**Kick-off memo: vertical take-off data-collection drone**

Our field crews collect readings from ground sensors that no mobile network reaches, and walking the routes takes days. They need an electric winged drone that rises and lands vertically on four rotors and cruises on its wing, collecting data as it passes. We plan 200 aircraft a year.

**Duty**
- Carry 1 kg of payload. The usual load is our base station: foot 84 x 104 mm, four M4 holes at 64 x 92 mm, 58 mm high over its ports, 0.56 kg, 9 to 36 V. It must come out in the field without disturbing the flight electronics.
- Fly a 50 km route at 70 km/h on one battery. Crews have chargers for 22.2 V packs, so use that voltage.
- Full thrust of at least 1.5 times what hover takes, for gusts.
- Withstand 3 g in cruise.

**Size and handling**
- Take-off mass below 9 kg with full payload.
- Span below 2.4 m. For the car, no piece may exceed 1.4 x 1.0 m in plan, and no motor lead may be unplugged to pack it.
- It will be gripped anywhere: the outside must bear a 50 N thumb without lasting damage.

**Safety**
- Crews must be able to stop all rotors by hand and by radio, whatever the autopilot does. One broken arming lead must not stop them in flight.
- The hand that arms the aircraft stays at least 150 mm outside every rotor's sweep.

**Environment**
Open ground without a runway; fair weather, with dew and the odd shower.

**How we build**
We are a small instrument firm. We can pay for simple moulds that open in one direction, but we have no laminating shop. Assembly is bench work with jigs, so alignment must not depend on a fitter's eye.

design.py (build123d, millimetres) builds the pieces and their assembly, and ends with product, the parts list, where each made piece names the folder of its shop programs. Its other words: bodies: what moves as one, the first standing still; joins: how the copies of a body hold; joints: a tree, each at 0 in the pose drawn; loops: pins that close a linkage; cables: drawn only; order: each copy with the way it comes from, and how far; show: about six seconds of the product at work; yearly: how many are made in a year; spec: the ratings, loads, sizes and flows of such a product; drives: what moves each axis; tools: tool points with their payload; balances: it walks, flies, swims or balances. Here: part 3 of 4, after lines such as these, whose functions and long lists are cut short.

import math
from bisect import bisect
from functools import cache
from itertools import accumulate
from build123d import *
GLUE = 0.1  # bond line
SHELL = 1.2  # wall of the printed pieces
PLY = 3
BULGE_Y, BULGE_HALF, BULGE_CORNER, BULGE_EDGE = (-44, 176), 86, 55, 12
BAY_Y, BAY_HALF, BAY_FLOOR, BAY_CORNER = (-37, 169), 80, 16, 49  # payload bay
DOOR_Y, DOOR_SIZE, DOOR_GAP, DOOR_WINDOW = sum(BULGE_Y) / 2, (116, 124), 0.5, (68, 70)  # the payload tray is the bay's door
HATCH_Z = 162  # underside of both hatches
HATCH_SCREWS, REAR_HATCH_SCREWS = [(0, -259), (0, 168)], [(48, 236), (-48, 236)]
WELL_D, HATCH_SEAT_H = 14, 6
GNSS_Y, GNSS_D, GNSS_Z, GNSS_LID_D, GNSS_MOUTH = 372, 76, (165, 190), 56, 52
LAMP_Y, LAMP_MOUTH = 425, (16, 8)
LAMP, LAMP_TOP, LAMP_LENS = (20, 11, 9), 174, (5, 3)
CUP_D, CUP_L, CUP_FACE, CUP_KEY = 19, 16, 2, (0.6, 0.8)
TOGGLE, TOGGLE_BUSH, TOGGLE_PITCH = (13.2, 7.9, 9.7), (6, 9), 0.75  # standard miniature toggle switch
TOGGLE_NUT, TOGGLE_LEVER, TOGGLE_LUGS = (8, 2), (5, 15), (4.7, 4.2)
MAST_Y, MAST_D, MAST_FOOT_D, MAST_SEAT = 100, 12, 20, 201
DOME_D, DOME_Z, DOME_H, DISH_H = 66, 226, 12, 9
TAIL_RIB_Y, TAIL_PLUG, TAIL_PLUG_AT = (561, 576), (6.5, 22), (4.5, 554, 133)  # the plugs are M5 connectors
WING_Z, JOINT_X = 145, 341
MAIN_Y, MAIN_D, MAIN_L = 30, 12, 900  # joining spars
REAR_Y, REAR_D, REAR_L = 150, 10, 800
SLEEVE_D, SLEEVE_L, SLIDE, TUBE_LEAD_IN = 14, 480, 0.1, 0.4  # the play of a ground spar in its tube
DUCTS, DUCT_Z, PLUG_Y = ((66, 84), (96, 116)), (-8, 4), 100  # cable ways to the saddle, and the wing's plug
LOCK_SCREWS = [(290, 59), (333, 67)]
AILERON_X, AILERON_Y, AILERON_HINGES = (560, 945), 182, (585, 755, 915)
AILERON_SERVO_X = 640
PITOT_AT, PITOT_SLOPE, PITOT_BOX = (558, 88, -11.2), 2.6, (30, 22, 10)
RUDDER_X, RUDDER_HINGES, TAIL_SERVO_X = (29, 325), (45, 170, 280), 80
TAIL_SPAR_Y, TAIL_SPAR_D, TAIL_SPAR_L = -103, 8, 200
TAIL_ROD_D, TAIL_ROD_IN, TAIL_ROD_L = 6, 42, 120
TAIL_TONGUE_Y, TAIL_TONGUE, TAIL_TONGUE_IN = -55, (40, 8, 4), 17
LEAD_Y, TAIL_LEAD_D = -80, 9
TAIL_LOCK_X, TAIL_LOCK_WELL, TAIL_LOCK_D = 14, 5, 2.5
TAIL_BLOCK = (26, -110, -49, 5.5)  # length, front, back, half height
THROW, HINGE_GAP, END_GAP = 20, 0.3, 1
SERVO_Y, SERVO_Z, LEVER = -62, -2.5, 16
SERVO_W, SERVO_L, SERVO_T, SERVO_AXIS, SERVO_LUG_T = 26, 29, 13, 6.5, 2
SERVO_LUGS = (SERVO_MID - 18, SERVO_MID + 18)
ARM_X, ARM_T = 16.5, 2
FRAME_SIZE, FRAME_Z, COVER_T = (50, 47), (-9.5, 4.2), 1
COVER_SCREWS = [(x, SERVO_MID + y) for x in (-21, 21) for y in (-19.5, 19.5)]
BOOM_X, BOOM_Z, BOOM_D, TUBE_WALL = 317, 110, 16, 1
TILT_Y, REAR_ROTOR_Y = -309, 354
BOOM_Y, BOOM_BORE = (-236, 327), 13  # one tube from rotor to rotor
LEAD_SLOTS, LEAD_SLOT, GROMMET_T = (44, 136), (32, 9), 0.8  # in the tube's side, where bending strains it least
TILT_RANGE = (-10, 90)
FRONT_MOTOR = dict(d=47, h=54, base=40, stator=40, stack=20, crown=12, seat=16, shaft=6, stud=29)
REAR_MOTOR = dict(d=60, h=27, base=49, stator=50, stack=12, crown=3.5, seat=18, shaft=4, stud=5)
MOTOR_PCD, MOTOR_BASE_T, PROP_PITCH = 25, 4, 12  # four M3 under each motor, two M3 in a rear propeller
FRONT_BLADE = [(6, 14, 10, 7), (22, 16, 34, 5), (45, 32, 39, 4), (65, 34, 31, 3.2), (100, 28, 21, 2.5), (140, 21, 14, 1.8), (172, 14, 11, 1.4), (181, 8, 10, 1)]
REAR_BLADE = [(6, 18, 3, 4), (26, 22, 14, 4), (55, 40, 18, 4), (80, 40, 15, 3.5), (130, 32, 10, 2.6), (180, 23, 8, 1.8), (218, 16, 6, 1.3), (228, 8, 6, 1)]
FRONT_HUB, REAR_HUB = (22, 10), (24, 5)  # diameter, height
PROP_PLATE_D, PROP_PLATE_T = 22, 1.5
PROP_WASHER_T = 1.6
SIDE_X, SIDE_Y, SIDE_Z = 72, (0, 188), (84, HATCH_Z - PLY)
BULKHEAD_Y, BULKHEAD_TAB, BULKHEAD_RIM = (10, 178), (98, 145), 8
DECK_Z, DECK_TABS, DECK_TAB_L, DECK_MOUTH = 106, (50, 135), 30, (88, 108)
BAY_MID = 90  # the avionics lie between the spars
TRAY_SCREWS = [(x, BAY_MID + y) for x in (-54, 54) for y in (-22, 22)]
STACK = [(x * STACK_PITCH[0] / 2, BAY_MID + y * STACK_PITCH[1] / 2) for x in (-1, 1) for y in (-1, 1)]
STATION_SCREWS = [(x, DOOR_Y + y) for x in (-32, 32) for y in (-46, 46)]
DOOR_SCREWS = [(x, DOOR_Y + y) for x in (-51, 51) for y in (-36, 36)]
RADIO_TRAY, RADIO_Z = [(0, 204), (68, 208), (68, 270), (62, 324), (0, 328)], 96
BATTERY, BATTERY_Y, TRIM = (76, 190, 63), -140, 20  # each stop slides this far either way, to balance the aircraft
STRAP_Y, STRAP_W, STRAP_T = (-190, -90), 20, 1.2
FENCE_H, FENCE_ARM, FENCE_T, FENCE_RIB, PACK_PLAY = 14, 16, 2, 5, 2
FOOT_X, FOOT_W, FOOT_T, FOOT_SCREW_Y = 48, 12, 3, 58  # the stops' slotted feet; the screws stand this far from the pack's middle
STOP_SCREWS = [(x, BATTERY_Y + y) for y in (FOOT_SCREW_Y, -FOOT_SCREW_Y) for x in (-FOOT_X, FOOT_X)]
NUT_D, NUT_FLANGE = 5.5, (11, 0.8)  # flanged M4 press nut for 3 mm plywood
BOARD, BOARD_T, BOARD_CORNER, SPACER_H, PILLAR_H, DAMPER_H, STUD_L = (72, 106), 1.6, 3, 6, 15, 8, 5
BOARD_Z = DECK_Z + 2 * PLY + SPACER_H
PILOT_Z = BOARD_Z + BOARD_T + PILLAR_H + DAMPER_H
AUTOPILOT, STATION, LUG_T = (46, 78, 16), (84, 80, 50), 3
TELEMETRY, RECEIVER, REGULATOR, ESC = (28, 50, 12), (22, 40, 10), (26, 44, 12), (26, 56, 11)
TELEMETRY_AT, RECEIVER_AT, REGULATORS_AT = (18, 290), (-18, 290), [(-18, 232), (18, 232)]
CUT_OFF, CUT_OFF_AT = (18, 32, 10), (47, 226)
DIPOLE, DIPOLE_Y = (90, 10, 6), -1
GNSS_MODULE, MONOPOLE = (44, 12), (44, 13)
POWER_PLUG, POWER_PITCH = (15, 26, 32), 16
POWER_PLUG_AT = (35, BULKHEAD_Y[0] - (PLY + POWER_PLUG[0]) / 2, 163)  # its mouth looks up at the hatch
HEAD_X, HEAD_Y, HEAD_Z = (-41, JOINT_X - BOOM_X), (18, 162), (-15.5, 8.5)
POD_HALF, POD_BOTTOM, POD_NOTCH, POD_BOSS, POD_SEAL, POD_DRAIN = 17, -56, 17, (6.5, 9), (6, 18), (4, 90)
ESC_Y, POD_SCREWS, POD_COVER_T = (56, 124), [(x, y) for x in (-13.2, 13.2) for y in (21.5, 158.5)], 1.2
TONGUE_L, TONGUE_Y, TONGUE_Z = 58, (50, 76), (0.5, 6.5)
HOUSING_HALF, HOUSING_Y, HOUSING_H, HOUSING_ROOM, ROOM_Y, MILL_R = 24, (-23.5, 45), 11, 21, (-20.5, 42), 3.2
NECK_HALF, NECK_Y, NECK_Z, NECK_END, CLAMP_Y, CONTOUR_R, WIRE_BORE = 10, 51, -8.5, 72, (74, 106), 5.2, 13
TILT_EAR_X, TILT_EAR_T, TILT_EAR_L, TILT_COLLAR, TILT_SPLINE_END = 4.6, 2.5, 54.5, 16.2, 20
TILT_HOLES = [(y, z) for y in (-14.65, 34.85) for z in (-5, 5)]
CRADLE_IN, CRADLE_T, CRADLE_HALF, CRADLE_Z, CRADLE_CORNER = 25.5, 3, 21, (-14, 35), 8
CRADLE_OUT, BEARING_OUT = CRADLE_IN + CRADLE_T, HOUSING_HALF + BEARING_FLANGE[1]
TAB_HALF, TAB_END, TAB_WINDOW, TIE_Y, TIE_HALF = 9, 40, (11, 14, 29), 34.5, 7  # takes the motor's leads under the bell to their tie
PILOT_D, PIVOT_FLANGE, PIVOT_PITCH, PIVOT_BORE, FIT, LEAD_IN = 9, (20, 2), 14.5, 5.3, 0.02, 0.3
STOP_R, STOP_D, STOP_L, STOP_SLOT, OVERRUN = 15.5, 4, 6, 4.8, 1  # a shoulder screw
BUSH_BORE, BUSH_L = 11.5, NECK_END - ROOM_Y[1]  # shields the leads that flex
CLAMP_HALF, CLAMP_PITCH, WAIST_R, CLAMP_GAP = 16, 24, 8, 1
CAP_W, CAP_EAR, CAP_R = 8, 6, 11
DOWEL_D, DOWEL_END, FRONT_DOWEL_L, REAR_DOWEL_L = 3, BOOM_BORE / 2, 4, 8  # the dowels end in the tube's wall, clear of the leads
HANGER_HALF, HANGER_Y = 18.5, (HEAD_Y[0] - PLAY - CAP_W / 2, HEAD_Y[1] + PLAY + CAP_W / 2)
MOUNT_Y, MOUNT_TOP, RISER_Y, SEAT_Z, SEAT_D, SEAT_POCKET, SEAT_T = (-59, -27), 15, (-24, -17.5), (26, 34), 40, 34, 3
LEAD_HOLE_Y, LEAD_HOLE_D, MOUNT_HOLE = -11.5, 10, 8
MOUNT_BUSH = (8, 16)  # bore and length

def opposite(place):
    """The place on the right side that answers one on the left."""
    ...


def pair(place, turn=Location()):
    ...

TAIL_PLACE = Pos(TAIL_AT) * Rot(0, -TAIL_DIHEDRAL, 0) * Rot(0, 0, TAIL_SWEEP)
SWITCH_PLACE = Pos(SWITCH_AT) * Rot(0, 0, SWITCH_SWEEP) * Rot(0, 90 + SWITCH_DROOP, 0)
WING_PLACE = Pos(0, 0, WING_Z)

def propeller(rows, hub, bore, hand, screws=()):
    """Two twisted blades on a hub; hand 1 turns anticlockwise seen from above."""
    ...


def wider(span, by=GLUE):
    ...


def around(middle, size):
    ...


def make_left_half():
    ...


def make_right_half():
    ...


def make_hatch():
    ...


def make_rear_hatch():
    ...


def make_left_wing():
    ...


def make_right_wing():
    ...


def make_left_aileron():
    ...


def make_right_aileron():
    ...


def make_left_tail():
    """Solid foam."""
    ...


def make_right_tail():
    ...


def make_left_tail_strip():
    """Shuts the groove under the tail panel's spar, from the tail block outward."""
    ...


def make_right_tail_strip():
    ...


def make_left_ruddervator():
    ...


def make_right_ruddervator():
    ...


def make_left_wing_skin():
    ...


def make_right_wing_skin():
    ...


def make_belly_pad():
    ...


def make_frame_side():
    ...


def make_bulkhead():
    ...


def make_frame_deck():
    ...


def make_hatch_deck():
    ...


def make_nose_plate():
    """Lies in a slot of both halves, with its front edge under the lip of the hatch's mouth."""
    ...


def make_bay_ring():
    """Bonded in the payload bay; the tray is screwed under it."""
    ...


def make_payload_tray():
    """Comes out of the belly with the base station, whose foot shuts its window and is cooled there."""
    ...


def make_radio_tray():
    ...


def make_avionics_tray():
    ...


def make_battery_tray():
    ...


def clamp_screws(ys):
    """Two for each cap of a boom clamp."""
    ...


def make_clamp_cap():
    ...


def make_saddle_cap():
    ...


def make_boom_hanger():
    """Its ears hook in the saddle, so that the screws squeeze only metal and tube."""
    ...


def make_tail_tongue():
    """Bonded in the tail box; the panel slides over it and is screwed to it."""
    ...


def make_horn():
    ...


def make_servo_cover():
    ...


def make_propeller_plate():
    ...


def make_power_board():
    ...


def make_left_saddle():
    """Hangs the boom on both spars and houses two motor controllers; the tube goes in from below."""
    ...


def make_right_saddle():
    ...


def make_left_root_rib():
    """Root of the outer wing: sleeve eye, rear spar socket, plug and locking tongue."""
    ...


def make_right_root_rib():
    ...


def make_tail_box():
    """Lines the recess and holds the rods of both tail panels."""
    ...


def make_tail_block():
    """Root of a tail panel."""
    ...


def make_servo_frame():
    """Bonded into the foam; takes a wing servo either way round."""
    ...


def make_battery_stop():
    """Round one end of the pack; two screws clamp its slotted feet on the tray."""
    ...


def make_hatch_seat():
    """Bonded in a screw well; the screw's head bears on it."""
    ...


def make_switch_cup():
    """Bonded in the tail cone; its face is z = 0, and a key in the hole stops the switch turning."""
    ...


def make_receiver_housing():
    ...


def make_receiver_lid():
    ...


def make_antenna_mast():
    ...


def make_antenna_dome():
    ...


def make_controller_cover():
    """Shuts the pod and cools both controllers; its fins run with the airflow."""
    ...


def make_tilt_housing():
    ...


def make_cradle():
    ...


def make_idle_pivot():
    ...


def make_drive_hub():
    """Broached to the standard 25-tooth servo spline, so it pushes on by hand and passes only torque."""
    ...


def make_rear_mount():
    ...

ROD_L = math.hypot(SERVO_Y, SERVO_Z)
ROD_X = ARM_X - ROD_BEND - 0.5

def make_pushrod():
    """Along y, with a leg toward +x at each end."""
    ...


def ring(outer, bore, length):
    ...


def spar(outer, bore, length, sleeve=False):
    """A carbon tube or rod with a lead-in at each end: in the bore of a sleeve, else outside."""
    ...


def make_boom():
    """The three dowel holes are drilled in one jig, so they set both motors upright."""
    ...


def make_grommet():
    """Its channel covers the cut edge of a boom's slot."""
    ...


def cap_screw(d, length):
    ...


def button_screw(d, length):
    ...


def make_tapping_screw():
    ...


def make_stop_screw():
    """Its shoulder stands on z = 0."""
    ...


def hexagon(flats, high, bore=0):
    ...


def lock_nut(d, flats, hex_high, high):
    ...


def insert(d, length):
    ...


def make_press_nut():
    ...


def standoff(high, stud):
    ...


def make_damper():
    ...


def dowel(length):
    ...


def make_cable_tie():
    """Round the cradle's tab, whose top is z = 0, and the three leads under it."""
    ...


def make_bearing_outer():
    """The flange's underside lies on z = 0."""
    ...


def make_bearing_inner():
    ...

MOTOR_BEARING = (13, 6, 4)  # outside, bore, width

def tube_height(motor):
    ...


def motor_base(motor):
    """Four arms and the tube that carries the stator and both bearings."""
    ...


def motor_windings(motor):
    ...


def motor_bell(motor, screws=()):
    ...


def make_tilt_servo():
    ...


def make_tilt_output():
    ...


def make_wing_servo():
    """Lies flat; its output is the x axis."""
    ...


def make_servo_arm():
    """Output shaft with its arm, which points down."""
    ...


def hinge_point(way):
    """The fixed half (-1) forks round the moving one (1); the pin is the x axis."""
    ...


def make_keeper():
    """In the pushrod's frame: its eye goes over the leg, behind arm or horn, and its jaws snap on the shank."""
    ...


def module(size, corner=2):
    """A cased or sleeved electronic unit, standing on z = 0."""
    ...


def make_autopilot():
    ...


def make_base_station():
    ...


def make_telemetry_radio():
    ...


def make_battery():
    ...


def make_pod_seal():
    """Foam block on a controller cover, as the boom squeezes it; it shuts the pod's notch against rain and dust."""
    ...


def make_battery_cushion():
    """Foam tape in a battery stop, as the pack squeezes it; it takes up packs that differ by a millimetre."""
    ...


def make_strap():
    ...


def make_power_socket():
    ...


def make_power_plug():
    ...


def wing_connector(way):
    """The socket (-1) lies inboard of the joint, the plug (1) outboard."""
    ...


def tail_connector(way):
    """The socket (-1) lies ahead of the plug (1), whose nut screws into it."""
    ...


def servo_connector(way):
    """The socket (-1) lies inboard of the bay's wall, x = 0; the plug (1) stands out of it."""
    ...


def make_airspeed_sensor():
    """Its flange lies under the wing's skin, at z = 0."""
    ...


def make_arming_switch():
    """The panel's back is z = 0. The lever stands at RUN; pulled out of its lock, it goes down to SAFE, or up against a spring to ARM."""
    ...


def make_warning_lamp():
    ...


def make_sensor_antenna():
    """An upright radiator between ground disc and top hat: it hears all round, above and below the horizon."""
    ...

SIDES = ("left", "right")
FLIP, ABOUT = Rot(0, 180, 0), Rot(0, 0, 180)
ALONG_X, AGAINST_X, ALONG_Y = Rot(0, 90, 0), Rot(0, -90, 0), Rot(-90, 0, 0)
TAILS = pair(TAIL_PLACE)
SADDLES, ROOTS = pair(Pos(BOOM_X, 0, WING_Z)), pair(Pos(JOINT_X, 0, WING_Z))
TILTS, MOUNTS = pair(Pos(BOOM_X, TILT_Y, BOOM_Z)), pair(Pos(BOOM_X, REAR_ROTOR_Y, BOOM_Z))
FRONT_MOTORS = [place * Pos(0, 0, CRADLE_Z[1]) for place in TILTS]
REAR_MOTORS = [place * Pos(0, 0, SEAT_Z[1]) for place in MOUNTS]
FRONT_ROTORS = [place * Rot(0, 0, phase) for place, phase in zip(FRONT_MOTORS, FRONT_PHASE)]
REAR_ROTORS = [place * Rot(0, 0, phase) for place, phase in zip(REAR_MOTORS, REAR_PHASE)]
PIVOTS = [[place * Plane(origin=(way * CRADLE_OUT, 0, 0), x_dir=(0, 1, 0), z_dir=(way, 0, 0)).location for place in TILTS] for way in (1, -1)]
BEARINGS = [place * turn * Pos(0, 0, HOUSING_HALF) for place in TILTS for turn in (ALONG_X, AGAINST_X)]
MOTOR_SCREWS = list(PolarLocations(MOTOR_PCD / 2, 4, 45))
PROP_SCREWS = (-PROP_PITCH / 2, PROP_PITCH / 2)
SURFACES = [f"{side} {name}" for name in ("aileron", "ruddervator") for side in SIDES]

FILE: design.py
LINKAGES = [Pos(AILERON_SERVO_X, AILERON_Y, WING_Z), TAIL_PLACE * Pos(TAIL_SERVO_X, 0, 0)]
HINGES = [place for left in ([Pos(x, AILERON_Y, WING_Z) for x in AILERON_HINGES], [TAIL_PLACE * Pos(x, 0, 0) for x in RUDDER_HINGES])
          for side in (left, [opposite(p) for p in left]) for place in side]
ARM_END, HORN_END = (SERVO_Y, SERVO_Z - LEVER), (0, -LEVER)
ROD_RISE = math.degrees(math.atan2(SERVO_Z, SERVO_Y)) + 180
ROD_AT, KEEPER_ENDS = Pos(ROD_X, *ARM_END) * Rot(ROD_RISE, 0, 0), [Location(), Pos(0, ROD_L, 0) * Rot(180, 0, 0)]
BATTERY_Z, RADIO_TOP, DOOR_Z, RING_TOP = SIDE_Z[0], RADIO_Z + PLY, BAY_FLOOR - PLY, BAY_FLOOR + PLY
PRESS_NUTS = [*(Pos(x, y, z) for spots, z in ((TRAY_SCREWS, DECK_Z), (STATION_SCREWS, DOOR_Z), (HATCH_SCREWS + REAR_HATCH_SCREWS, SIDE_Z[1]), (STOP_SCREWS, BATTERY_Z - PLY))
                for x, y in spots), *(Pos(x, y, RING_TOP) * FLIP for x, y in DOOR_SCREWS)]
CLAMPS = [(place, ys) for places, ys in ((TILTS, CLAMP_Y), (MOUNTS, MOUNT_Y)) for place in places]
BOOMS = pair(Pos(BOOM_X, 0, BOOM_Z))
HANGERS, CAP_AT = [place * Pos(0, y, 0) for place in BOOMS for y in HANGER_Y], Pos(0, CAP_W / 2, 0) * Rot(90, 0, 0)
SOCKET_AT = Pos(SHELL - FRAME_SIZE[0] / 2, LEAD_Y, SERVO_Z)
PACK_ENDS = [Pos(0, BATTERY_Y, BATTERY_Z) * turn * Pos(0, BATTERY[1] / 2 - FENCE_ARM, 0) for turn in (Location(), ABOUT)]
ISOLATOR = Plane(origin=POWER_PLUG_AT, x_dir=(0, -1, 0), z_dir=(1, 0, 0)).location * Pos(0, 0, -POWER_PLUG[2] / 2)
GNSS_FLOOR, DISH_FLOOR = GNSS_Z[0] + SHELL, DOME_Z - DISH_H + SHELL


def at_surfaces(place=Location(), turn=Location()):
    """One place at each of the four control surfaces; on the right the piece is turned over as given."""
    return [p for linkage in LINKAGES for p in pair(linkage * place, turn)]


def each_surface(places):
    return [four[k] for k in range(4) for four in [at_surfaces(p) for p in places]]


if __name__ == "__main__":
    side, bulkhead, press_nut, strap, regulator = make_frame_side(), make_bulkhead(), make_press_nut(), make_strap(), module(REGULATOR)
    spacer, pillar, damper, m3_nut, hatch_seat = standoff(SPACER_H, STUD_L + 1), standoff(PILLAR_H, STUD_L + 1), make_damper(), hexagon(5.5, 2.4, 3), make_hatch_seat()
    m4_screw, hatch_screw, m3_screw, m4_button, tail_screw = cap_screw(4, 8), cap_screw(4, 10), cap_screw(3, 8), button_screw(4, 8), cap_screw(TAIL_LOCK_D, 10)
    clamp_cap, front_clamp_screw, rear_clamp_screw = make_clamp_cap(), button_screw(3, 16), button_screw(3, 20)
    front_dowel, rear_dowel, mount_bush = dowel(FRONT_DOWEL_L), dowel(REAR_DOWEL_L), ring(LEAD_HOLE_D - GLUE, *MOUNT_BUSH)
    pod_seal = make_pod_seal()
    boom, grommet, hanger, saddle_cap, saddle_screw = make_boom(), make_grommet(), make_boom_hanger(), make_saddle_cap(), cap_screw(3, 12)
    m3_button, pivot_screw, prop_screw, tapping = button_screw(3, 6), button_screw(2.5, 5), button_screw(3, 10), make_tapping_screw()
    sleeve, tail_spar = spar(SLEEVE_D, MAIN_D + SLIDE, SLEEVE_L, True), spar(TAIL_SPAR_D, TAIL_ROD_D + SLIDE, TAIL_SPAR_L, True)
    tail_rod, tail_tongue, tail_block = spar(TAIL_ROD_D, 0, TAIL_ROD_L), make_tail_tongue(), make_tail_block()
    controller, controller_cover, battery_stop, cushion = module(ESC), make_controller_cover(), make_battery_stop(), make_battery_cushion()
    wing_socket, wing_plug, airspeed = wing_connector(-1), wing_connector(1), make_airspeed_sensor()
    tail_socket, tail_plug, servo_socket, servo_plug = tail_connector(-1), tail_connector(1), servo_connector(-1), servo_connector(1)
    m4_insert, m3_insert, cable_tie = insert(4, 6), insert(3, 6), make_cable_tie()
    servo_frame, servo_cover, wing_servo, servo_arm = make_servo_frame(), make_servo_cover(), make_wing_servo(), make_servo_arm()
    horn, pushrod, keeper, fixed_leaf, moving_leaf = make_horn(), make_pushrod(), make_keeper(), hinge_point(-1), hinge_point(1)
    housing, cradle, hub, idle_pivot, stop_screw = make_tilt_housing(), make_cradle(), make_drive_hub(), make_idle_pivot(), make_stop_screw()
    tilt_servo, tilt_output, outer_ring, inner_ring = make_tilt_servo(), make_tilt_output(), make_bearing_outer(), make_bearing_inner()
    front_base, front_windings, front_bell = motor_base(FRONT_MOTOR), motor_windings(FRONT_MOTOR), motor_bell(FRONT_MOTOR)
    rear_base, rear_windings, rear_bell = motor_base(REAR_MOTOR), motor_windings(REAR_MOTOR), motor_bell(REAR_MOTOR, PROP_SCREWS)
    motor_bearing, mount, prop_plate = ring(*MOTOR_BEARING), make_rear_mount(), make_propeller_plate()
    prop_washer, prop_nut, lead_bush = ring(12, 6.4, PROP_WASHER_T), lock_nut(6, 10, 5.2, 7), ring(WIRE_BORE - GLUE, BUSH_BORE, BUSH_L)
    front_seat, rear_seat = Pos(0, 0, FRONT_MOTOR["h"]), Pos(0, 0, REAR_MOTOR["h"])
    assembly = Compound(children=[
        Pos() * make_left_half(),  # Left half-1
        Pos() * make_right_half(),  # Right half-1
        Pos(0, sum(BULGE_Y) / 2, 0) * make_belly_pad(),  # Belly pad-1
        Pos() * make_hatch(),  # Hatch-1
        Pos() * make_rear_hatch(),  # Rear hatch-1
        *[Pos(x, y, HATCH_Z) * hatch_seat for x, y in HATCH_SCREWS + REAR_HATCH_SCREWS],  # Hatch seat
        *[Pos(x, y, HATCH_Z + HATCH_SEAT_H) * hatch_screw for x, y in HATCH_SCREWS + REAR_HATCH_SCREWS],  # Hatch screw
        Pos(0, MAST_Y, MAST_SEAT) * make_antenna_mast(),  # Antenna mast-1
        Pos(0, MAST_Y, DISH_FLOOR) * make_sensor_antenna(),  # Sensor antenna-1
        Pos(0, MAST_Y, DOME_Z) * make_antenna_dome(),  # Antenna dome-1

        Pos(0, GNSS_Y, GNSS_Z[0]) * make_receiver_housing(),  # Receiver housing-1
        Pos(0, GNSS_Y, GNSS_FLOOR) * ring(GNSS_MODULE[0], 0, GNSS_MODULE[1]),  # Satellite receiver-1
        Pos(0, GNSS_Y, GNSS_Z[1]) * make_receiver_lid(),  # Receiver lid-1
        Pos(0, LAMP_Y, LAMP_TOP) * make_warning_lamp(),  # Warning lamp-1
        SWITCH_PLACE * make_switch_cup(),  # Switch cup-1
        SWITCH_PLACE * Pos(0, 0, -CUP_FACE) * make_arming_switch(),  # Arming switch-1
        SWITCH_PLACE * hexagon(*TOGGLE_NUT, TOGGLE_BUSH[0]),  # Switch nut-1
        *[Plane.YZ.offset(x).location * side for x in (SIDE_X, -SIDE_X - PLY)],  # Frame side
        *[Plane.XZ.offset(-y - PLY / 2).location * bulkhead for y in BULKHEAD_Y],  # Bulkhead
        Pos(0, 0, DECK_Z) * make_frame_deck(),  # Frame deck-1
        Pos(0, 0, SIDE_Z[1]) * make_hatch_deck(),  # Hatch deck-1
        Pos(0, 0, SIDE_Z[1]) * make_nose_plate(),  # Nose plate-1
        Pos(0, 0, BAY_FLOOR) * make_bay_ring(),  # Bay ring-1
        Pos(0, 0, DOOR_Z) * make_payload_tray(),  # Payload tray-1
        *[Pos(x, y, DOOR_Z) * FLIP * m4_button for x, y in DOOR_SCREWS],  # Payload screw
        Pos(0, 0, RADIO_Z) * make_radio_tray(),  # Radio tray-1
        Pos(0, 0, BATTERY_Z - PLY) * make_battery_tray(),  # Battery tray-1
        *[place * press_nut for place in PRESS_NUTS],  # Press nut
        *[place * battery_stop for place in PACK_ENDS],  # Battery stop
        *[Pos(x, y, BATTERY_Z + FOOT_T) * m4_button for x, y in STOP_SCREWS],  # Battery stop screw
        *[place * cushion for place in PACK_ENDS],  # Battery cushion
        Pos(0, BATTERY_Y, BATTERY_Z) * make_battery(),  # Battery-1
        *[Pos(0, y, BATTERY_Z - PLY) * strap for y in STRAP_Y],  # Strap
        ISOLATOR * make_power_socket(),  # Power socket-1
        ISOLATOR * make_power_plug(),  # Power plug-1
        Pos(0, DOOR_Y, BAY_FLOOR) * make_base_station(),  # Base station-1
        Pos(0, DIPOLE_Y, RING_TOP) * module(DIPOLE),  # Cellular antenna-1
        Pos(0, 0, DECK_Z + PLY) * make_avionics_tray(),  # Avionics tray-1
        *[Pos(place) * m4_screw for place in [*((x, y, DECK_Z + 2 * PLY) for x, y in TRAY_SCREWS), *((x, y, BAY_FLOOR + LUG_T) for x, y in STATION_SCREWS)]],  # Tray screw
        *[Pos(x, y, DECK_Z + 2 * PLY) * spacer for x, y in STACK],  # Spacer
        *[Pos(x, y, DECK_Z + PLY) * FLIP * m3_nut for x, y in STACK],  # Spacer nut
        Pos(0, BAY_MID, BOARD_Z) * make_power_board(),  # Power board-1
        *[Pos(x, y, BOARD_Z + BOARD_T) * pillar for x, y in STACK],  # Pillar
        *[Pos(x, y, PILOT_Z - DAMPER_H) * damper for x, y in STACK],  # Damper
        Pos(0, BAY_MID, PILOT_Z) * make_autopilot(),  # Autopilot-1
        *[Pos(x, y, PILOT_Z + LUG_T) * m3_button for x, y in STACK],  # Autopilot screw
        Pos(*TELEMETRY_AT, RADIO_TOP) * make_telemetry_radio(),  # Telemetry radio-1
        Pos(*RECEIVER_AT, RADIO_TOP) * module(RECEIVER),  # Control receiver-1
        Pos(*CUT_OFF_AT, RADIO_TOP) * module(CUT_OFF),  # Cut-off receiver-1
        Pos(*REGULATORS_AT[0], RADIO_TOP) * regulator,  # Servo regulator-1
        Pos(*REGULATORS_AT[1], RADIO_TOP) * module(REGULATOR),  # Avionics regulator-1
        Pos(-MAIN_L / 2, MAIN_Y, WING_Z) * ALONG_X * spar(MAIN_D, MAIN_D - 2 * TUBE_WALL, MAIN_L),  # Main spar-1
        Pos(-REAR_L / 2, REAR_Y, WING_Z) * ALONG_X * spar(REAR_D, REAR_D - 2 * TUBE_WALL, REAR_L),  # Rear spar-1
        SADDLES[0] * make_left_saddle(),  # Left saddle-1
        SADDLES[1] * make_right_saddle(),  # Right saddle-1
        *[place * boom for place in BOOMS],  # Boom
        *[place * Pos(0, y, 0) * grommet for place in BOOMS for y in LEAD_SLOTS],  # Grommet
        *[place * FLIP * CAP_AT * hanger for place in HANGERS],  # Boom hanger
        *[place * Pos(0, 0, DOWEL_END) * front_dowel for place in HANGERS[::2]],  # Hanger dowel
        *[place * CAP_AT * saddle_cap for place in HANGERS],  # Saddle cap
        *[place * Pos(x, 0, -CLAMP_GAP / 2 - CAP_EAR) * FLIP * saddle_screw for place in HANGERS for x in around(0, CLAMP_PITCH)],  # Saddle screw
        *[place * Pos(0, y, POD_BOTTOM) * controller for place in SADDLES for y in ESC_Y],  # Motor controller
        *[place * Pos(0, 0, POD_BOTTOM) * controller_cover for place in SADDLES],  # Controller cover
        *[place * Pos(0, y, POD_BOTTOM) * pod_seal for place in SADDLES for y in wider(HEAD_Y, -POD_SEAL[0] / 2)],  # Pod seal
        *[place * Pos(x, y, POD_BOTTOM - POD_COVER_T) * FLIP * tapping for place in SADDLES for x, y in POD_SCREWS],  # Controller cover screw
        *[place * wing_socket for place in pair(Pos(JOINT_X, PLUG_Y, WING_Z), FLIP)],  # Wing socket
        *[place * wing_plug for place in pair(Pos(JOINT_X, PLUG_Y, WING_Z), FLIP)],  # Wing plug
        WING_PLACE * make_left_wing(),  # Left wing-1
        WING_PLACE * make_right_wing(),  # Right wing-1
        ROOTS[0] * make_left_root_rib(),  # Left root rib-1
        ROOTS[1] * make_right_root_rib(),  # Right root rib-1
        *[place * sleeve for place in pair(Pos(JOINT_X, MAIN_Y, WING_Z) * ALONG_X)],  # Spar sleeve
        WING_PLACE * make_left_wing_skin(),  # Left wing skin-1
        WING_PLACE * make_right_wing_skin(),  # Right wing skin-1
        *[place * airspeed for place in pair(WING_PLACE * Pos(PITOT_AT) * Rot(PITOT_SLOPE, 0, 0))],  # Airspeed sensor
        *[place * m4_insert for place in pair(Pos(*LOCK_SCREWS[0], WING_Z + TONGUE_Z[1]))],  # Wing insert
        *[place * m3_insert for place in pair(Pos(*LOCK_SCREWS[1], WING_Z + TONGUE_Z[1]))],  # Small wing insert
        *[place * m4_screw for place in pair(Pos(*LOCK_SCREWS[0], WING_Z + HEAD_Z[1]))],  # Wing screw
        *[place * m3_screw for place in pair(Pos(*LOCK_SCREWS[1], WING_Z + HEAD_Z[1]))],  # Small wing screw
        WING_PLACE * make_left_aileron(),  # Left aileron-1
        WING_PLACE * make_right_aileron(),  # Right aileron-1
        Pos() * make_tail_box(),  # Tail box-1
        *[place * tail_socket for place in pair(Pos(TAIL_PLUG_AT))],  # Tail socket
        *[place * tail_plug for place in pair(Pos(TAIL_PLUG_AT))],  # Tail plug
        *[place * tail_rod for place in pair(TAIL_PLACE * Pos(-TAIL_ROD_IN, TAIL_SPAR_Y, 0) * ALONG_X)],  # Tail rod
        *[place * Pos(0, TAIL_TONGUE_Y, 0) * turn * Pos(0, 0, -TAIL_TONGUE[2] / 2) * tail_tongue for place, turn in zip(TAILS, (Location(), ABOUT))],  # Tail tongue
        TAILS[0] * make_left_tail(),  # Left tail-1
        TAILS[1] * make_right_tail(),  # Right tail-1
        TAILS[0] * make_left_tail_strip(),  # Left tail strip-1
        TAILS[1] * make_right_tail_strip(),  # Right tail strip-1
        *[place * tail_block for place in pair(TAIL_PLACE, FLIP)],  # Tail block
        *[place * tail_spar for place in pair(TAIL_PLACE * Pos(0, TAIL_SPAR_Y, 0) * ALONG_X)],  # Tail spar
        *[place * tail_screw for place in pair(TAIL_PLACE * Pos(TAIL_LOCK_X, TAIL_TONGUE_Y, TAIL_BLOCK[3]))],  # Tail screw
        TAILS[0] * make_left_ruddervator(),  # Left ruddervator-1
        TAILS[1] * make_right_ruddervator(),  # Right ruddervator-1
        *[place * fixed_leaf for place in HINGES],  # Hinge fork
        *[place * moving_leaf for place in HINGES],  # Hinge eye
        *[place * servo_frame for place in at_surfaces()],  # Servo frame
        *[place * servo_socket for place in at_surfaces(SOCKET_AT, FLIP)],  # Servo socket
        *[place * servo_plug for place in at_surfaces(SOCKET_AT, FLIP)],  # Servo plug
        *[place * wing_servo for place in at_surfaces(Pos(0, SERVO_Y, SERVO_Z), FLIP)],  # Wing servo
        *[place * servo_arm for place in at_surfaces(Pos(0, SERVO_Y, SERVO_Z), ABOUT)],  # Servo arm
        *[place * tapping for place in each_surface([Pos(0, y, SERVO_Z - SERVO_LUG_T / 2) * FLIP for y in SERVO_LUGS])],  # Servo screw
        *[place * servo_cover for place in at_surfaces(Pos(0, 0, FRAME_Z[0] - COVER_T), Pos(0, 0, COVER_T) * FLIP)],  # Servo cover
        *[place * tapping for place in each_surface([Pos(x, y, FRAME_Z[0] - COVER_T) * FLIP for x, y in COVER_SCREWS])],  # Servo cover screw
        *[place * horn for place in at_surfaces(Plane.YZ.offset(ARM_X).location, Pos(0, 0, ARM_T) * FLIP)],  # Horn
        *[place * pushrod for place in at_surfaces(ROD_AT, FLIP)],  # Pushrod
        *[place * end * keeper for place in at_surfaces(ROD_AT, FLIP) for end in KEEPER_ENDS],  # Keeper
        *[place * housing for place in TILTS],  # Tilt housing
        *[place * Pos(0, ROOM_Y[1], 0) * ALONG_Y * lead_bush for place in TILTS],  # Lead bush
        *[place * Pos(0, y, 0) * ALONG_Y * lead_bush for place in BOOMS for y in (BOOM_Y[0], REAR_ROTOR_Y + RISER_Y[1] - BUSH_L)],  # Boom bush
        *[place * Pos(0, LEAD_HOLE_Y, SEAT_Z[1] - MOUNT_BUSH[1]) * mount_bush for place in MOUNTS],  # Mount bush
        *[place * tilt_servo for place in TILTS],  # Tilt servo
        *[place * Pos(0, 0, TILT_COLLAR - CRADLE_OUT) * tilt_output for place in PIVOTS[0]],  # Tilt servo output
        *[place * Pos(TILT_EAR_X, y, z) * AGAINST_X * m3_screw for place in TILTS for y, z in TILT_HOLES],  # Tilt servo screw
        *[place * outer_ring for place in BEARINGS],  # Tilt bearing
        *[place * inner_ring for place in BEARINGS],  # Tilt bearing inner ring
        *[place * cradle for place in TILTS],  # Cradle
        *[place * Pos(0, TIE_Y, CRADLE_Z[1]) * cable_tie for place in TILTS],  # Cable tie
        *[place * hub for place in PIVOTS[0]],  # Drive hub
        *[place * idle_pivot for place in PIVOTS[1]],  # Idle pivot
        *[ends[k] * Pos(way * PIVOT_PITCH / 2, 0, PIVOT_FLANGE[1]) * pivot_screw for k in (0, 1) for ends in PIVOTS for way in (1, -1)],  # Pivot screw
        *[place * Pos(HOUSING_HALF, -STOP_R, 0) * ALONG_X * stop_screw for place in TILTS],  # Stop pin
        *[place * Pos(0, y, 0) * CAP_AT * clamp_cap for place, ys in CLAMPS for x, y in clamp_screws(ys)[::2]],  # Clamp cap
        *[place * Pos(x, y, HOUSING_H) * front_clamp_screw for place in TILTS for x, y in clamp_screws(CLAMP_Y)],  # Clamp screw
        *[place * Pos(x, y, MOUNT_TOP) * rear_clamp_screw for place in MOUNTS for x, y in clamp_screws(MOUNT_Y)],  # Rear clamp screw
        *[place * Pos(0, sum(CLAMP_Y) / 2, DOWEL_END) * front_dowel for place in TILTS],  # Front dowel
        *[place * Pos(0, sum(MOUNT_Y) / 2, DOWEL_END) * rear_dowel for place in MOUNTS],  # Rear dowel
        *[place * mount for place in MOUNTS],  # Rear mount
        *[place * front_base for place in FRONT_MOTORS],  # Front motor base
        *[place * front_windings for place in FRONT_MOTORS],  # Front motor windings
        *[place * Pos(0, 0, z) * motor_bearing for place in FRONT_MOTORS for z in (0.5, tube_height(FRONT_MOTOR) - MOTOR_BEARING[2])],  # Front motor bearing
        *[place * front_bell for place in FRONT_ROTORS],  # Front motor bell
        *[place * rear_base for place in REAR_MOTORS],  # Rear motor base
        *[place * rear_windings for place in REAR_MOTORS],  # Rear motor windings
        *[place * Pos(0, 0, z) * motor_bearing for place in REAR_MOTORS for z in (0.5, tube_height(REAR_MOTOR) - MOTOR_BEARING[2])],  # Rear motor bearing
        *[place * rear_bell for place in REAR_ROTORS],  # Rear motor bell
        *[place * hole * Pos(0, 0, -SEAT_T) * FLIP * m3_button for place in FRONT_MOTORS + REAR_MOTORS for hole in MOTOR_SCREWS],  # Motor screw
        FRONT_ROTORS[0] * front_seat * propeller(FRONT_BLADE, FRONT_HUB, FRONT_MOTOR["shaft"] + GLUE, 1),  # Left front propeller-1
        FRONT_ROTORS[1] * front_seat * propeller(FRONT_BLADE, FRONT_HUB, FRONT_MOTOR["shaft"] + GLUE, -1),  # Right front propeller-1
        *[place * front_seat * Pos(0, 0, FRONT_HUB[1]) * prop_washer for place in FRONT_ROTORS],  # Propeller washer
        *[place * front_seat * Pos(0, 0, FRONT_HUB[1] + PROP_WASHER_T) * prop_nut for place in FRONT_ROTORS],  # Propeller nut
        REAR_ROTORS[0] * rear_seat * propeller(REAR_BLADE, REAR_HUB, REAR_MOTOR["shaft"] + GLUE, -1, PROP_SCREWS),  # Left rear propeller-1
        REAR_ROTORS[1] * rear_seat * propeller(REAR_BLADE, REAR_HUB, REAR_MOTOR["shaft"] + GLUE, 1, PROP_SCREWS),  # Right rear propeller-1
        *[place * rear_seat * Pos(0, 0, REAR_HUB[1]) * prop_plate for place in REAR_ROTORS],  # Propeller plate
        *[place * rear_seat * Pos(x, 0, REAR_HUB[1] + PROP_PLATE_T) * prop_screw for place in REAR_ROTORS for x in PROP_SCREWS],  # Propeller screw
    ])


def made(name, material, finish, **more):
    return {name: {"folder": name.lower().replace(" ", "_"), "material": material, "finish": finish, **more}}


def bought(name, what, material, finish, grams, **more):
    return {name: {"bought": what, "material": material, "finish": finish, "grams": grams, **more}}


def thread(d, start, end, male=False, pitch=None):
    return {"male": male, "d": d, "pitch": pitch or {2.5: 0.45, 3: 0.5, 4: 0.7, 6: 1}[d], "from": list(start), "to": list(end)}


def copies(name, first, count=1):
    return [f"{name}-{k}" for k in range(first, first + count)]


def share(name, k, count):
    """The copies of a piece that belong to unit k, counted from 0, where each unit has count of them."""
    return copies(name, k * count + 1, count)


def point(place, *local):
    return [round(v, 3) for v in (place * Pos(*local)).position] if local else [round(v, 3) for v in place.position]


def way(place, *local):
    return [round(v, 6) for v in (place * Pos(*local)).position - place.position]


WHITE, PALE, CARBON, BLACK = "#dcdcdc plastic", "#d4d4d4 paint", "#202020 plastic", "black plastic"
FRONT_UNIT, REAR_UNIT = "brushless outrunner motor 4020, 450 KV, 6S, 40 A, M6 stud", "brushless outrunner motor 5012, 340 KV, 6S, 36 A, shaft 4"
TILT_UNIT, WING_UNIT = "hobby servo standard 60 g, digital, steel gears, 180 deg, 6.8 V, 2 N m", "wing servo 29 x 13 x 31, digital, metal gears, 6.8 V, 0.4 N m"
BEARING_UNIT, HINGE_UNIT, PLUG_UNIT = "flanged ball bearing MF128ZZ, 8 x 12 x 3.5", "nylon hinge point 3 x 32, barbed", "anti-spark connector QS8-S, 110 A, 300 A peak"
SERVO_PLUG_UNIT, TAIL_PLUG_UNIT = "keyed three-pole servo connector, 2.54 pitch, 3 A", "sealed three-pole cable connector M5, screw lock, IP67, 1 A"
MOTOR_THREADS = [thread(3, point(hole), point(hole, 0, 0, MOTOR_BASE_T)) for hole in MOTOR_SCREWS]
FOAM_PIECES = ["Left half", "Right half", "Hatch", "Rear hatch",
               *(f"{side.title()} {name}" for name in ("wing", "wing skin", "aileron", "tail", "tail strip", "ruddervator") for side in SIDES)]
PLYWOOD_PIECES = ["Frame side", "Bulkhead", "Frame deck", "Hatch deck", "Nose plate", "Bay ring", "Payload tray", "Radio tray", "Avionics tray", "Battery tray"]
PRINTED_PIECES = ["Left saddle", "Right saddle", "Left root rib", "Right root rib", "Tail box", "Tail block", "Servo frame",
                  "Battery stop", "Hatch seat", "Switch cup", "Receiver housing", "Receiver lid", "Antenna mast", "Antenna dome"]
STANDARD = {"Hatch screw": "ISO4762 M4x10", "Tray screw": "ISO4762 M4x8", "Wing screw": "ISO4762 M4x8", "Small wing screw": "ISO4762 M3x8",
            "Payload screw": "ISO7380 M4x8", "Battery stop screw": "ISO7380 M4x8", "Tail screw": "ISO4762 M2.5x10",
            "Saddle screw": "ISO4762 M3x12", "Hanger dowel": "ISO2338 3x4",
            "Clamp screw": "ISO7380 M3x16", "Rear clamp screw": "ISO7380 M3x20", "Front dowel": "ISO2338 3x4", "Rear dowel": "ISO2338 3x8",
            "Tilt servo screw": "ISO4762 M3x8", "Autopilot screw": "ISO7380 M3x6", "Motor screw": "ISO7380 M3x6",
            "Pivot screw": "ISO7380 M2.5x5", "Controller cover screw": "TAPPING 2.2x6.5", "Servo screw": "TAPPING 2.2x6.5",
            "Servo cover screw": "TAPPING 2.2x6.5", "Spacer nut": "ISO4032 M3", "Wing insert": "INSERT M4x6", "Small wing insert": "INSERT M3x6"}

# A fair-weather aircraft, proof against dew and a shower: stainless screws, varnished plywood, a coated board and a drain in each hollow.
# Screws in the motors, pivots, stops, tilt servos, boom clamps and tails go in with thread-locker; those of the boom clamps take 0.3 N m
pieces = {name: {"bought": size} | ({"finish": "stainless steel"} if name.endswith(("screw", "dowel")) else {}) for name, size in STANDARD.items()}
pieces |= {name: {"bought": size, "finish": "blackened steel"} for name, size in
           (("Propeller washer", "ISO7089 M6"), ("Propeller nut", "ISO7040 M6"), ("Propeller screw", "ISO7380 M3x10"))}
for entry in [
    *(made(name, "foam", WHITE) for name in FOAM_PIECES),  # EPO; the bead is a dense one, so hull and wings are cored
    *(made(name, "plywood", "plywood") for name in PLYWOOD_PIECES),
    *(made(name, "PA12", WHITE) for name in PRINTED_PIECES),
    made("Belly pad", "foam", "grey plastic"), made("Servo cover", "ABS", WHITE), made("Horn", "ABS", WHITE),
    made("Controller cover", "aluminium 6063-T6", "aluminium"), made("Propeller plate", "aluminium 5052-H32", "black anodised"),
    made("Power board", "FR4", "green"), made("Pushrod", "stainless steel 304", "stainless steel"),
    made("Tilt housing", "aluminium 6061-T6", "aluminium"), made("Rear mount", "aluminium 6061-T6", "aluminium"),
    *(made(name, "aluminium 5052-H32", "aluminium") for name in ("Cradle", "Clamp cap", "Boom hanger", "Saddle cap", "Tail tongue")),
    made("Drive hub", "stainless steel 303", "stainless steel"), made("Idle pivot", "stainless steel 303", "stainless steel"),
    bought("Main spar", "carbon fibre tube 12 x 10 x 900, ground to h9, ends chamfered", "carbon fibre", CARBON, 48),
    bought("Rear spar", "carbon fibre tube 10 x 8 x 800, ends chamfered", "carbon fibre", CARBON, 35),
    bought("Spar sleeve", "carbon fibre tube 14 x 12.1 x 480, telescoping grade, bore H9, ends chamfered", "carbon fibre", CARBON, 29),
    bought("Boom", "carbon fibre tube 16 x 13 x 563, woven, white, cut, slotted and jig-drilled to order", "carbon fibre", PALE, 59),
    bought("Tail spar", "carbon fibre tube 8 x 6.1 x 200, telescoping grade, bore H9, ends chamfered", "carbon fibre", CARBON, 7),
    bought("Tail rod", "carbon fibre rod 6 x 120, ground to h9, ends chamfered", "carbon fibre", CARBON, 5),
    bought("Stop pin", "shoulder screw 4 x 6, M3, stainless", "stainless steel", "stainless steel", 1.7, threads=[thread(3, (0, 0, -1.5), (0, 0, -7), True)]),
    bought("Cable tie", "cable tie 2.5 x 100, nylon, UV-stabilised, 80 N", "PA6", WHITE, 0.3, flexible=True),
    bought("Press nut", "flanged press nut M4 for 3 mm plywood, knurled", "steel", "zinc steel", 0.8, threads=[thread(4, (0, 0, -NUT_FLANGE[1]), (0, 0, PLY))]),
    *(bought(name, f"hexagon standoff M3 x {high}, male-female, nylon", "PA6", BLACK, 0.5,
             threads=[thread(3, (0, 0, 0), (0, 0, -STUD_L - 1), True), thread(3, (0, 0, high), (0, 0, high - STUD_L))]) for name, high in (("Spacer", SPACER_H), ("Pillar", PILLAR_H))),
    bought("Damper", "vibration mount 8 x 8 M3, stud and tapped hole", "silicone on steel", "blue rubber", 1.5,
           threads=[thread(3, (0, 0, 0), (0, 0, 1 - STUD_L), True), thread(3, (0, 0, DAMPER_H), (0, 0, DAMPER_H - 4))]),
    bought("Keeper", "nylon snap keeper for 2 mm pushrods", "PA6", WHITE, 0.15, flexible=True),
    *(bought(name, "cable bush, neoprene tube 13 x 11.5 x 30", "rubber", "light grey rubber", 1) for name in ("Lead bush", "Boom bush")),
    bought("Mount bush", "cable bush, neoprene tube 10 x 8 x 16", "rubber", "light grey rubber", 0.5),
    bought("Grommet", "grommet strip, neoprene, for 1.5 mm walls, 74 long", "rubber", "black rubber", 0.4),
    bought("Hinge fork", HINGE_UNIT, "PA6", WHITE, 0.4), bought("Hinge eye", HINGE_UNIT, "PA6", WHITE, 0.4),
    bought("Wing servo", WING_UNIT, "PA6-GF30", BLACK, 21), bought("Servo arm", WING_UNIT, "PA6-GF30", "white plastic", 1.5),
    bought("Tilt servo", TILT_UNIT, "aluminium", "aluminium", 59), bought("Tilt servo output", TILT_UNIT, "steel", "steel", 2),
    bought("Tilt bearing", BEARING_UNIT, "steel", "steel", 0.8), bought("Tilt bearing inner ring", BEARING_UNIT, "steel", "steel", 0.4),
    bought("Front motor base", FRONT_UNIT, "aluminium 7075", "aluminium", 24, threads=MOTOR_THREADS),
    bought("Front motor windings", FRONT_UNIT, "copper on silicon steel", "copper", 115),
    bought("Front motor bearing", FRONT_UNIT, "steel", "steel", 2.5),
    bought("Front motor bell", FRONT_UNIT, "aluminium and steel", "aluminium", 86,
           threads=[thread(6, (0, 0, FRONT_MOTOR["h"] + FRONT_MOTOR["stud"]), (0, 0, FRONT_MOTOR["h"] + FRONT_HUB[1] - 1), True)]),
    bought("Rear motor base", REAR_UNIT, "aluminium 7075", "aluminium", 22, threads=MOTOR_THREADS),
    bought("Rear motor windings", REAR_UNIT, "copper on silicon steel", "copper", 88),
    bought("Rear motor bearing", REAR_UNIT, "steel", "steel", 2.5),
    bought("Rear motor bell", REAR_UNIT, "aluminium and steel", "aluminium", 79,
           threads=[thread(3, (x, 0, REAR_MOTOR["h"]), (x, 0, REAR_MOTOR["h"] - REAR_MOTOR["crown"])) for x in PROP_SCREWS]),
    bought("Left front propeller", "carbon propeller 14 x 8, anticlockwise", "carbon fibre", CARBON, 28),
    bought("Right front propeller", "carbon propeller 14 x 8, clockwise", "carbon fibre", CARBON, 28),
    bought("Left rear propeller", "carbon propeller 18 x 6, clockwise", "carbon fibre", CARBON, 32),
    bought("Right rear propeller", "carbon propeller 18 x 6, anticlockwise", "carbon fibre", CARBON, 32),
    bought("Motor controller", "brushless speed controller 6S, 40 A, 60 A peak, with a bare heat plate", "potted circuit board", BLACK, 28),
    bought("Battery", "lithium polymer pack 6S 22.2 V 16 Ah 15C with protection board and thermistor", "lithium pouch cells", "blue plastic", 1950),
    bought("Pod seal", "self-adhesive foam block 17 x 6 x 18", "foam", "grey plastic", 0.2),
    bought("Battery cushion", "self-adhesive foam tape 12 x 3", "foam", "black rubber", 0.5),
    bought("Strap", "hook-and-loop battery strap 20 x 350", "fabric webbing", "black fabric", 6, flexible=True),
    bought("Power socket", PLUG_UNIT, "PA6", BLACK, 19), bought("Power plug", PLUG_UNIT, "PA6", BLACK, 21),
    bought("Wing socket", "keyed six-pole wing socket, 5 A", "PBT", "green plastic", 2), bought("Wing plug", "keyed six-pole wing plug, 5 A", "PBT", "green plastic", 2),
    bought("Tail socket", TAIL_PLUG_UNIT, "TPU", BLACK, 2), bought("Tail plug", TAIL_PLUG_UNIT, "TPU", BLACK, 2),
    bought("Servo socket", SERVO_PLUG_UNIT, "PA6", BLACK, 0.5), bought("Servo plug", SERVO_PLUG_UNIT, "PA6", BLACK, 0.4),
    bought("Autopilot", "autopilot with gyroscopes, accelerometers and barometer, 14 outputs, 5 V 2.5 W", "ABS", BLACK, 45),
    bought("Satellite receiver", "GNSS receiver with patch antenna and compass, 5 V", "circuit board", "green plastic", 25),
    bought("Telemetry radio", "telemetry radio 433 MHz with dipole, 5 V", "ABS", BLACK, 30),
    bought("Control receiver", "radio control receiver 2.4 GHz, 16 channels, 5 V", "ABS", BLACK, 12),
    bought("Cut-off receiver", "remote cut-off receiver 2.4 GHz with normally open relay contact and its own transmitter, 5 V", "ABS", "red plastic", 8),
    bought("Servo regulator", "switching regulator 6S to 6.8 V, 10 A", "circuit board in sleeve", "red plastic", 25),
    bought("Avionics regulator", "switching regulator 6S to 5 V, 5 A, two outputs", "circuit board in sleeve", "blue plastic", 20),
    bought("Airspeed sensor", "airspeed sensor with pitot tube and keyed socket, 5 V", "ABS", WHITE, 9),
    bought("Arming switch", "sealed toggle switch M6 with locking lever, on-off-(on), gold contacts, 30 V 0.4 A, IP67", "nickel-plated brass", "steel", 4.5,
           threads=[thread(TOGGLE_BUSH[0], (0, 0, TOGGLE_BUSH[1]), (0, 0, 0), True, TOGGLE_PITCH)]),
    bought("Switch nut", "panel nut M6 x 0.75", "nickel-plated brass", "steel", 0.5, threads=[thread(TOGGLE_BUSH[0], (0, 0, 0), (0, 0, TOGGLE_NUT[1]), pitch=TOGGLE_PITCH)]),
    bought("Warning lamp", "potted LED indicator, red, 2 V 10 mA", "ABS", "dark grey plastic", 2.5),
    bought("Base station", "LoRaWAN base station with LTE modem and storage, 9 to 36 V, 6 W", "aluminium", "aluminium", 560),
    bought("Sensor antenna", "omnidirectional antenna 868 MHz, top-loaded monopole, with coaxial lead and SMB plug 6.4", "tinned brass", "steel", 16),
    bought("Cellular antenna", "LTE dipole antenna with coaxial lead and SMB plug", "ABS", BLACK, 10),
]:
    pieces |= entry

DOWNWARD, UPWARD, LEFTWARD, RIGHTWARD, FORWARD, AFT = [0, 0, -1], [0, 0, 1], [1, 0, 0], [-1, 0, 0], [0, -1, 0], [0, 1, 0]


def put(what, comes_from=None, travel=30):
    step = {"put": [what] if isinstance(what, str) else what}
    return step | {"from": comes_from, "travel": travel} if comes_from else step


def joined(one, others, how="glue"):
    return [[one, other, how] for other in others]


bodies, joints, drives, loops, order = {"airframe": []}, [], [], [], []
FRAME = ["Bulkhead-1", "Bulkhead-2", "Frame deck-1"]
IN_SHELL = ["Hatch deck-1", "Nose plate-1", "Bay ring-1", "Radio tray-1", "Battery tray-1", "Tail box-1", "Receiver housing-1", "Warning lamp-1",
            "Main spar-1", "Rear spar-1", "Belly pad-1"]
RADIOS = ["Telemetry radio-1", "Control receiver-1", "Cut-off receiver-1", "Servo regulator-1", "Avionics regulator-1"]
NUT_HOLDERS = 4 * ["Frame deck-1"] + 4 * ["Payload tray-1"] + ["Nose plate-1"] + 3 * ["Hatch deck-1"] + 4 * ["Battery tray-1"] + 4 * ["Bay ring-1"]
joins = [
    ["Left half-1", "Right half-1", "glue"], ["Hatch deck-1", "Bulkhead-2", "glue"], ["Battery tray-1", "Bulkhead-1", "glue"],
    *([f"Battery stop-{n}", f"Battery cushion-{n}", "glue"] for n in (1, 2)),
    ["Bulkhead-1", "Power socket-1", "glue"], ["Left half-1", "Switch cup-1", "glue"],
    *joined("Radio tray-1", RADIOS), ["Bay ring-1", "Cellular antenna-1", "glue"],  # on foam tape, which peels off
    *([holder, nut, "press"] for holder, nut in zip(NUT_HOLDERS, copies("Press nut", 1, len(PRESS_NUTS)))),
    *joined("Hatch-1", ["Hatch seat-1", "Hatch seat-2", "Antenna mast-1"]), *joined("Rear hatch-1", copies("Hatch seat", 3, 2)),
    *joined("Antenna mast-1", ["Sensor antenna-1", "Antenna dome-1"]),
    ["Receiver housing-1", "Satellite receiver-1", "glue"],  # on foam tape
    ["Receiver lid-1", "Receiver housing-1", "snap"],
    *([strap, "Battery-1", "tie"] for strap in copies("Strap", 1, 2)),  # each runs round pack and tray and closes by hook and loop
]

order += [
    {"group": "hatch deck", "steps": [put("Hatch deck-1"), put(copies("Press nut", 10, 3), DOWNWARD)]},
    {"group": "battery tray", "steps": [
        put("Battery tray-1"), put(copies("Press nut", 13, 4), DOWNWARD), put(copies("Battery stop", 1, 2), UPWARD),
        put(copies("Battery cushion", 1, 2), UPWARD), put(copies("Battery stop screw", 1, 4), UPWARD)]},
    {"group": "frame", "steps": [
        put("Frame side-1"), put("Frame deck-1", RIGHTWARD), put(copies("Press nut", 1, 4), DOWNWARD), put(copies("Bulkhead", 1, 2), RIGHTWARD),
        put("Frame side-2", RIGHTWARD), put("@hatch deck", UPWARD), put("@battery tray", DOWNWARD), put("Power socket-1", FORWARD)]},
    {"group": "bay ring", "steps": [put("Bay ring-1"), put(copies("Press nut", 17, 4), UPWARD), put("Cellular antenna-1", UPWARD)]},
    {"group": "radios", "steps": [put("Radio tray-1"), put(RADIOS, UPWARD)]},
    {"group": "nose plate", "steps": [put("Nose plate-1"), put("Press nut-9", DOWNWARD)]},
    {"group": "switch", "steps": [put("Switch cup-1"), put("Arming switch-1", way(SWITCH_PLACE, 0, 0, -1), 45), put("Switch nut-1", way(SWITCH_PLACE, 0, 0, 1))]},
    put("Left half-1"), put("@frame", RIGHTWARD, 100), put("@bay ring", RIGHTWARD, 100), put("@radios", RIGHTWARD, 100), put("@nose plate", RIGHTWARD, 60),
    put(["Tail box-1", "Receiver housing-1", "Warning lamp-1"], RIGHTWARD, 60), put("@switch", way(SWITCH_PLACE, 0, 0, 1)), put("Right half-1", RIGHTWARD, 110),
    put("Belly pad-1", DOWNWARD), put(["Main spar-1", "Rear spar-1"], LEFTWARD, 820),
    put("Satellite receiver-1", UPWARD), put("Receiver lid-1", UPWARD),
]

for k, side in enumerate(SIDES):
    n, title, outward = k + 1, side.title(), (LEFTWARD, RIGHTWARD)[k]
    half, saddle, housing, cradle, mount = f"{title} half-1", f"{title} saddle-1", f"Tilt housing-{n}", f"Cradle-{n}", f"Rear mount-{n}"
    hub, idle, output, stop_pin = f"Drive hub-{n}", f"Idle pivot-{n}", f"Tilt servo output-{n}", f"Stop pin-{n}"
    outer, inner, pivot_screws = share("Tilt bearing", k, 2), share("Tilt bearing inner ring", k, 2), share("Pivot screw", k, 4)
    front, rear = ([f"{end} motor base-{n}", f"{end} motor windings-{n}", *share(f"{end} motor bearing", k, 2)] for end in ("Front", "Rear"))
    front_bell, rear_bell, controllers = f"Front motor bell-{n}", f"Rear motor bell-{n}", share("Motor controller", k, 2)
    tie, boom, caps, dowel_pin = f"Cable tie-{n}", f"Boom-{n}", [share("Clamp cap", k + end, 2) for end in (0, 2)], f"Hanger dowel-{n}"
    hangers, grommets, bushes, seals = (share(name, k, 2) for name in ("Boom hanger", "Grommet", "Boom bush", "Pod seal"))
    bodies[f"{side} cradle"] = [cradle, tie, hub, idle, output, *inner, *pivot_screws, *front, *share("Motor screw", k, 4)]
    bodies[f"{side} front rotor"] = [front_bell, f"{title} front propeller-1", f"Propeller washer-{n}", f"Propeller nut-{n}"]
    bodies[f"{side} rear rotor"] = [rear_bell, f"{title} rear propeller-1", f"Propeller plate-{n}", *share("Propeller screw", k, 2)]
    joints += [
        {"name": f"{side} tilt", "type": "hinge", "on": "airframe", "moves": f"{side} cradle", "at": point(TILTS[k]), "axis": LEFTWARD, "range": list(TILT_RANGE)},
        {"name": f"{side} front rotor", "type": "hinge", "on": f"{side} cradle", "moves": f"{side} front rotor", "at": point(FRONT_MOTORS[k]), "axis": UPWARD},
        {"name": f"{side} rear rotor", "type": "hinge", "on": "airframe", "moves": f"{side} rear rotor", "at": point(REAR_MOTORS[k]), "axis": UPWARD}]
    drives += [
        {"joint": f"{side} tilt", "by": [f"Tilt servo-{n}", output], "rated": 0.7, "peak": 2, "speed": 375},
        {"joint": f"{side} front rotor", "by": [front[1], front_bell], "rated": 0.55, "peak": 0.85, "speed": 48000},
        {"joint": f"{side} rear rotor", "by": [rear[1], rear_bell], "rated": 0.65, "peak": 1, "speed": 36000}]
    joins += [
        *joined(half, [f"Frame side-{n}", saddle, *IN_SHELL]), *joined(f"Frame side-{n}", FRAME),
        *joined(saddle, ["Main spar-1", "Rear spar-1", f"Wing socket-{n}", *hangers]),  # the hangers cure with a tube clamped in them, so they line up
        *joined(boom, [*hangers, housing, mount], "clamp"), [hangers[0], dowel_pin, "press"], *joined(boom, [*grommets, *bushes]),
        *joined(f"Controller cover-{n}", controllers),  # plate to plate, with heat-conducting adhesive
        *joined(f"Controller cover-{n}", seals), [housing, f"Lead bush-{n}", "glue"], [mount, f"Mount bush-{n}", "glue"],
        *joined(housing, [*outer, f"Front dowel-{n}"], "press"), [mount, f"Rear dowel-{n}", "press"], [tie, cradle, "tie"],
        *joined("Tail box-1", [f"Tail rod-{n}", f"Tail tongue-{n}", f"Tail socket-{n}"])]
    order += [
        {"group": f"{side} hanger", "steps": [put(hangers[0]), put(dowel_pin, UPWARD)]},
        {"group": f"{side} saddle", "steps": [put(saddle), put(f"Wing socket-{n}", outward), put(f"@{side} hanger", FORWARD), put(hangers[1], AFT)]},
        {"group": f"{side} boom", "steps": [put(boom), put(grommets, LEFTWARD), put(bushes[0], FORWARD, 40), put(bushes[1], AFT, 40)]},
        put(f"@{side} saddle", outward, 190), put(f"@{side} boom", DOWNWARD, 40), put(share("Saddle cap", k, 2), DOWNWARD), put(share("Saddle screw", k, 4), DOWNWARD),
        {"group": f"{side} controllers", "steps": [put(f"Controller cover-{n}"), put([*controllers, *seals], UPWARD)]},
        put(f"@{side} controllers", DOWNWARD), put(share("Controller cover screw", k, 4), DOWNWARD),
        {"group": f"{side} cradle", "steps": [
            put([*front, front_bell]), put(cradle, DOWNWARD), put(share("Motor screw", k, 4), DOWNWARD, 60), {"put": [tie], "in_place": "tied"}]},
        {"group": f"{side} tilt unit", "steps": [
            put(housing), put(f"Front dowel-{n}", UPWARD), put([outer[0], inner[0]], LEFTWARD), put([outer[1], inner[1]], RIGHTWARD),
            put(f"Lead bush-{n}", AFT, 70), put([f"Tilt servo-{n}", output], UPWARD), put(f"@{side} cradle", UPWARD, 45),
            put(hub, LEFTWARD), put(idle, RIGHTWARD), put(pivot_screws[:2], LEFTWARD), put(pivot_screws[2:], RIGHTWARD),
            put(share("Tilt servo screw", k, 4), RIGHTWARD, 50),  # last, once the hub has centred the servo
            put(stop_pin, LEFTWARD)]},
        put(f"@{side} tilt unit", UPWARD), put(caps[0], DOWNWARD), put(share("Clamp screw", k, 4), UPWARD),
        {"group": f"{side} rear unit", "steps": [
            put(mount), put([f"Rear dowel-{n}", f"Mount bush-{n}"], UPWARD), put([*rear, rear_bell], UPWARD), put(share("Motor screw", k + 2, 4), DOWNWARD, 60)]},
        put(f"@{side} rear unit", UPWARD), put(caps[1], DOWNWARD), put(share("Rear clamp screw", k, 4), UPWARD, 50),
        put([f"Tail rod-{n}", f"Tail tongue-{n}"], way(TAILS[k], *outward), 60), put([f"Tail socket-{n}", f"Tail plug-{n}"], UPWARD, 40)]

for k, (surface, place) in enumerate(zip(SURFACES, at_surfaces())):
    n, side, hand = k + 1, SIDES[k % 2], (1, -1)[k % 2]
    m, title, in_wing = k % 2 + 1, side.title(), k < 2
    flap, panel = f"{surface.capitalize()}-1", f"{title} {'wing' if in_wing else 'tail'}-1"
    servo, arm, horn, pushrod, frame, socket = (f"{name}-{n}" for name in ("Wing servo", "Servo arm", "Horn", "Pushrod", "Servo frame", "Servo socket"))
    forks, eyes, keepers = share("Hinge fork", k, 3), share("Hinge eye", k, 3), share("Keeper", k, 2)
    axis, outward, inward, below, above_it = way(place, 1, 0, 0), way(place, hand, 0, 0), way(place, -hand, 0, 0), way(place, 0, 0, -1), way(place, 0, 0, 1)
    lever_x = hand * (ARM_X + ARM_T / 2)
    bodies |= {surface: [flap, horn, *eyes], f"{surface} arm": [arm], f"{surface} rod": [pushrod, *keepers]}
    joints += [
        {"name": f"{surface} servo", "type": "hinge", "on": "airframe", "moves": f"{surface} arm", "at": point(place, lever_x, SERVO_Y, SERVO_Z), "axis": axis, "range": [-THROW, THROW]},
        {"name": f"{surface} rod", "type": "hinge", "on": f"{surface} arm", "moves": f"{surface} rod", "at": point(place, lever_x, *ARM_END), "axis": axis},
        {"name": surface, "type": "hinge", "on": "airframe", "moves": surface, "at": point(place), "axis": axis}]
    loops += [{"between": [f"{surface} rod", surface], "at": point(place, lever_x, *HORN_END), "axis": axis}]
    drives += [{"joint": f"{surface} servo", "by": [servo, arm], "rated": 0.15, "peak": 0.4, "speed": 400}]
    joins += [*joined(flap, [horn, *eyes]), *joined(panel, [frame, *forks]), [frame, socket, "glue"], *([keeper, pushrod, "snap"] for keeper in keepers)]
    if in_wing:
        root, spar, skin, sensor = f"{title} root rib-1", f"Spar sleeve-{m}", f"{title} wing skin-1", f"Airspeed sensor-{m}"
        inserts, locks = [f"Wing insert-{m}", f"Small wing insert-{m}"], [f"Wing screw-{m}", f"Small wing screw-{m}"]
        fittings, spar_in, closing = [put(inserts, above_it), put(f"Wing plug-{m}", inward)], (below, 30), [put(skin, below, 40), put(sensor, below)]
        joins += [[panel, skin, "glue"],
                  [skin, sensor, "glue"],  # the sensor's flange is taped on
                  [root, f"Wing plug-{m}", "glue"]]  # it cures with the wing on and the plug in its socket, so the two line up
    else:
        root, spar, strip, locks = f"Tail block-{m}", f"Tail spar-{m}", f"{title} tail strip-1", [f"Tail screw-{m}"]
        inserts, fittings, spar_in, closing = [], [], (below, 30), [put(strip, below)]
        joins += [[panel, strip, "glue"]]
    joins += [*joined(panel, [root, spar]), [root, spar, "glue"],
              *joined(root, inserts, "press")]  # knurled, and sunk in hot
    order += [
        {"group": f"{surface} spar", "steps": [put(root), put(spar, outward, 40), *fittings]},
        {"group": f"{surface} frame", "steps": [put(frame), put([socket, f"Servo plug-{n}"], inward)]},
        {"group": surface, "steps": [put(flap), put(horn, below), put([*forks, *eyes], way(place, 0, -1, 0), 40)]},
        {"group": f"{surface} panel", "steps": [
            put(panel), put(f"@{surface} spar", *spar_in), put(f"@{surface} frame", below), put([servo, arm], below), put(share("Servo screw", k, 2), below), *closing,
            put(f"Servo cover-{n}", below), put(share("Servo cover screw", k, 4), below), put(f"@{surface}", way(place, 0, 1, 0), 90),
            put(pushrod, inward, 10), put(keepers, outward, 10)]},
        put(f"@{surface} panel", outward, 130), put(locks, above_it)]
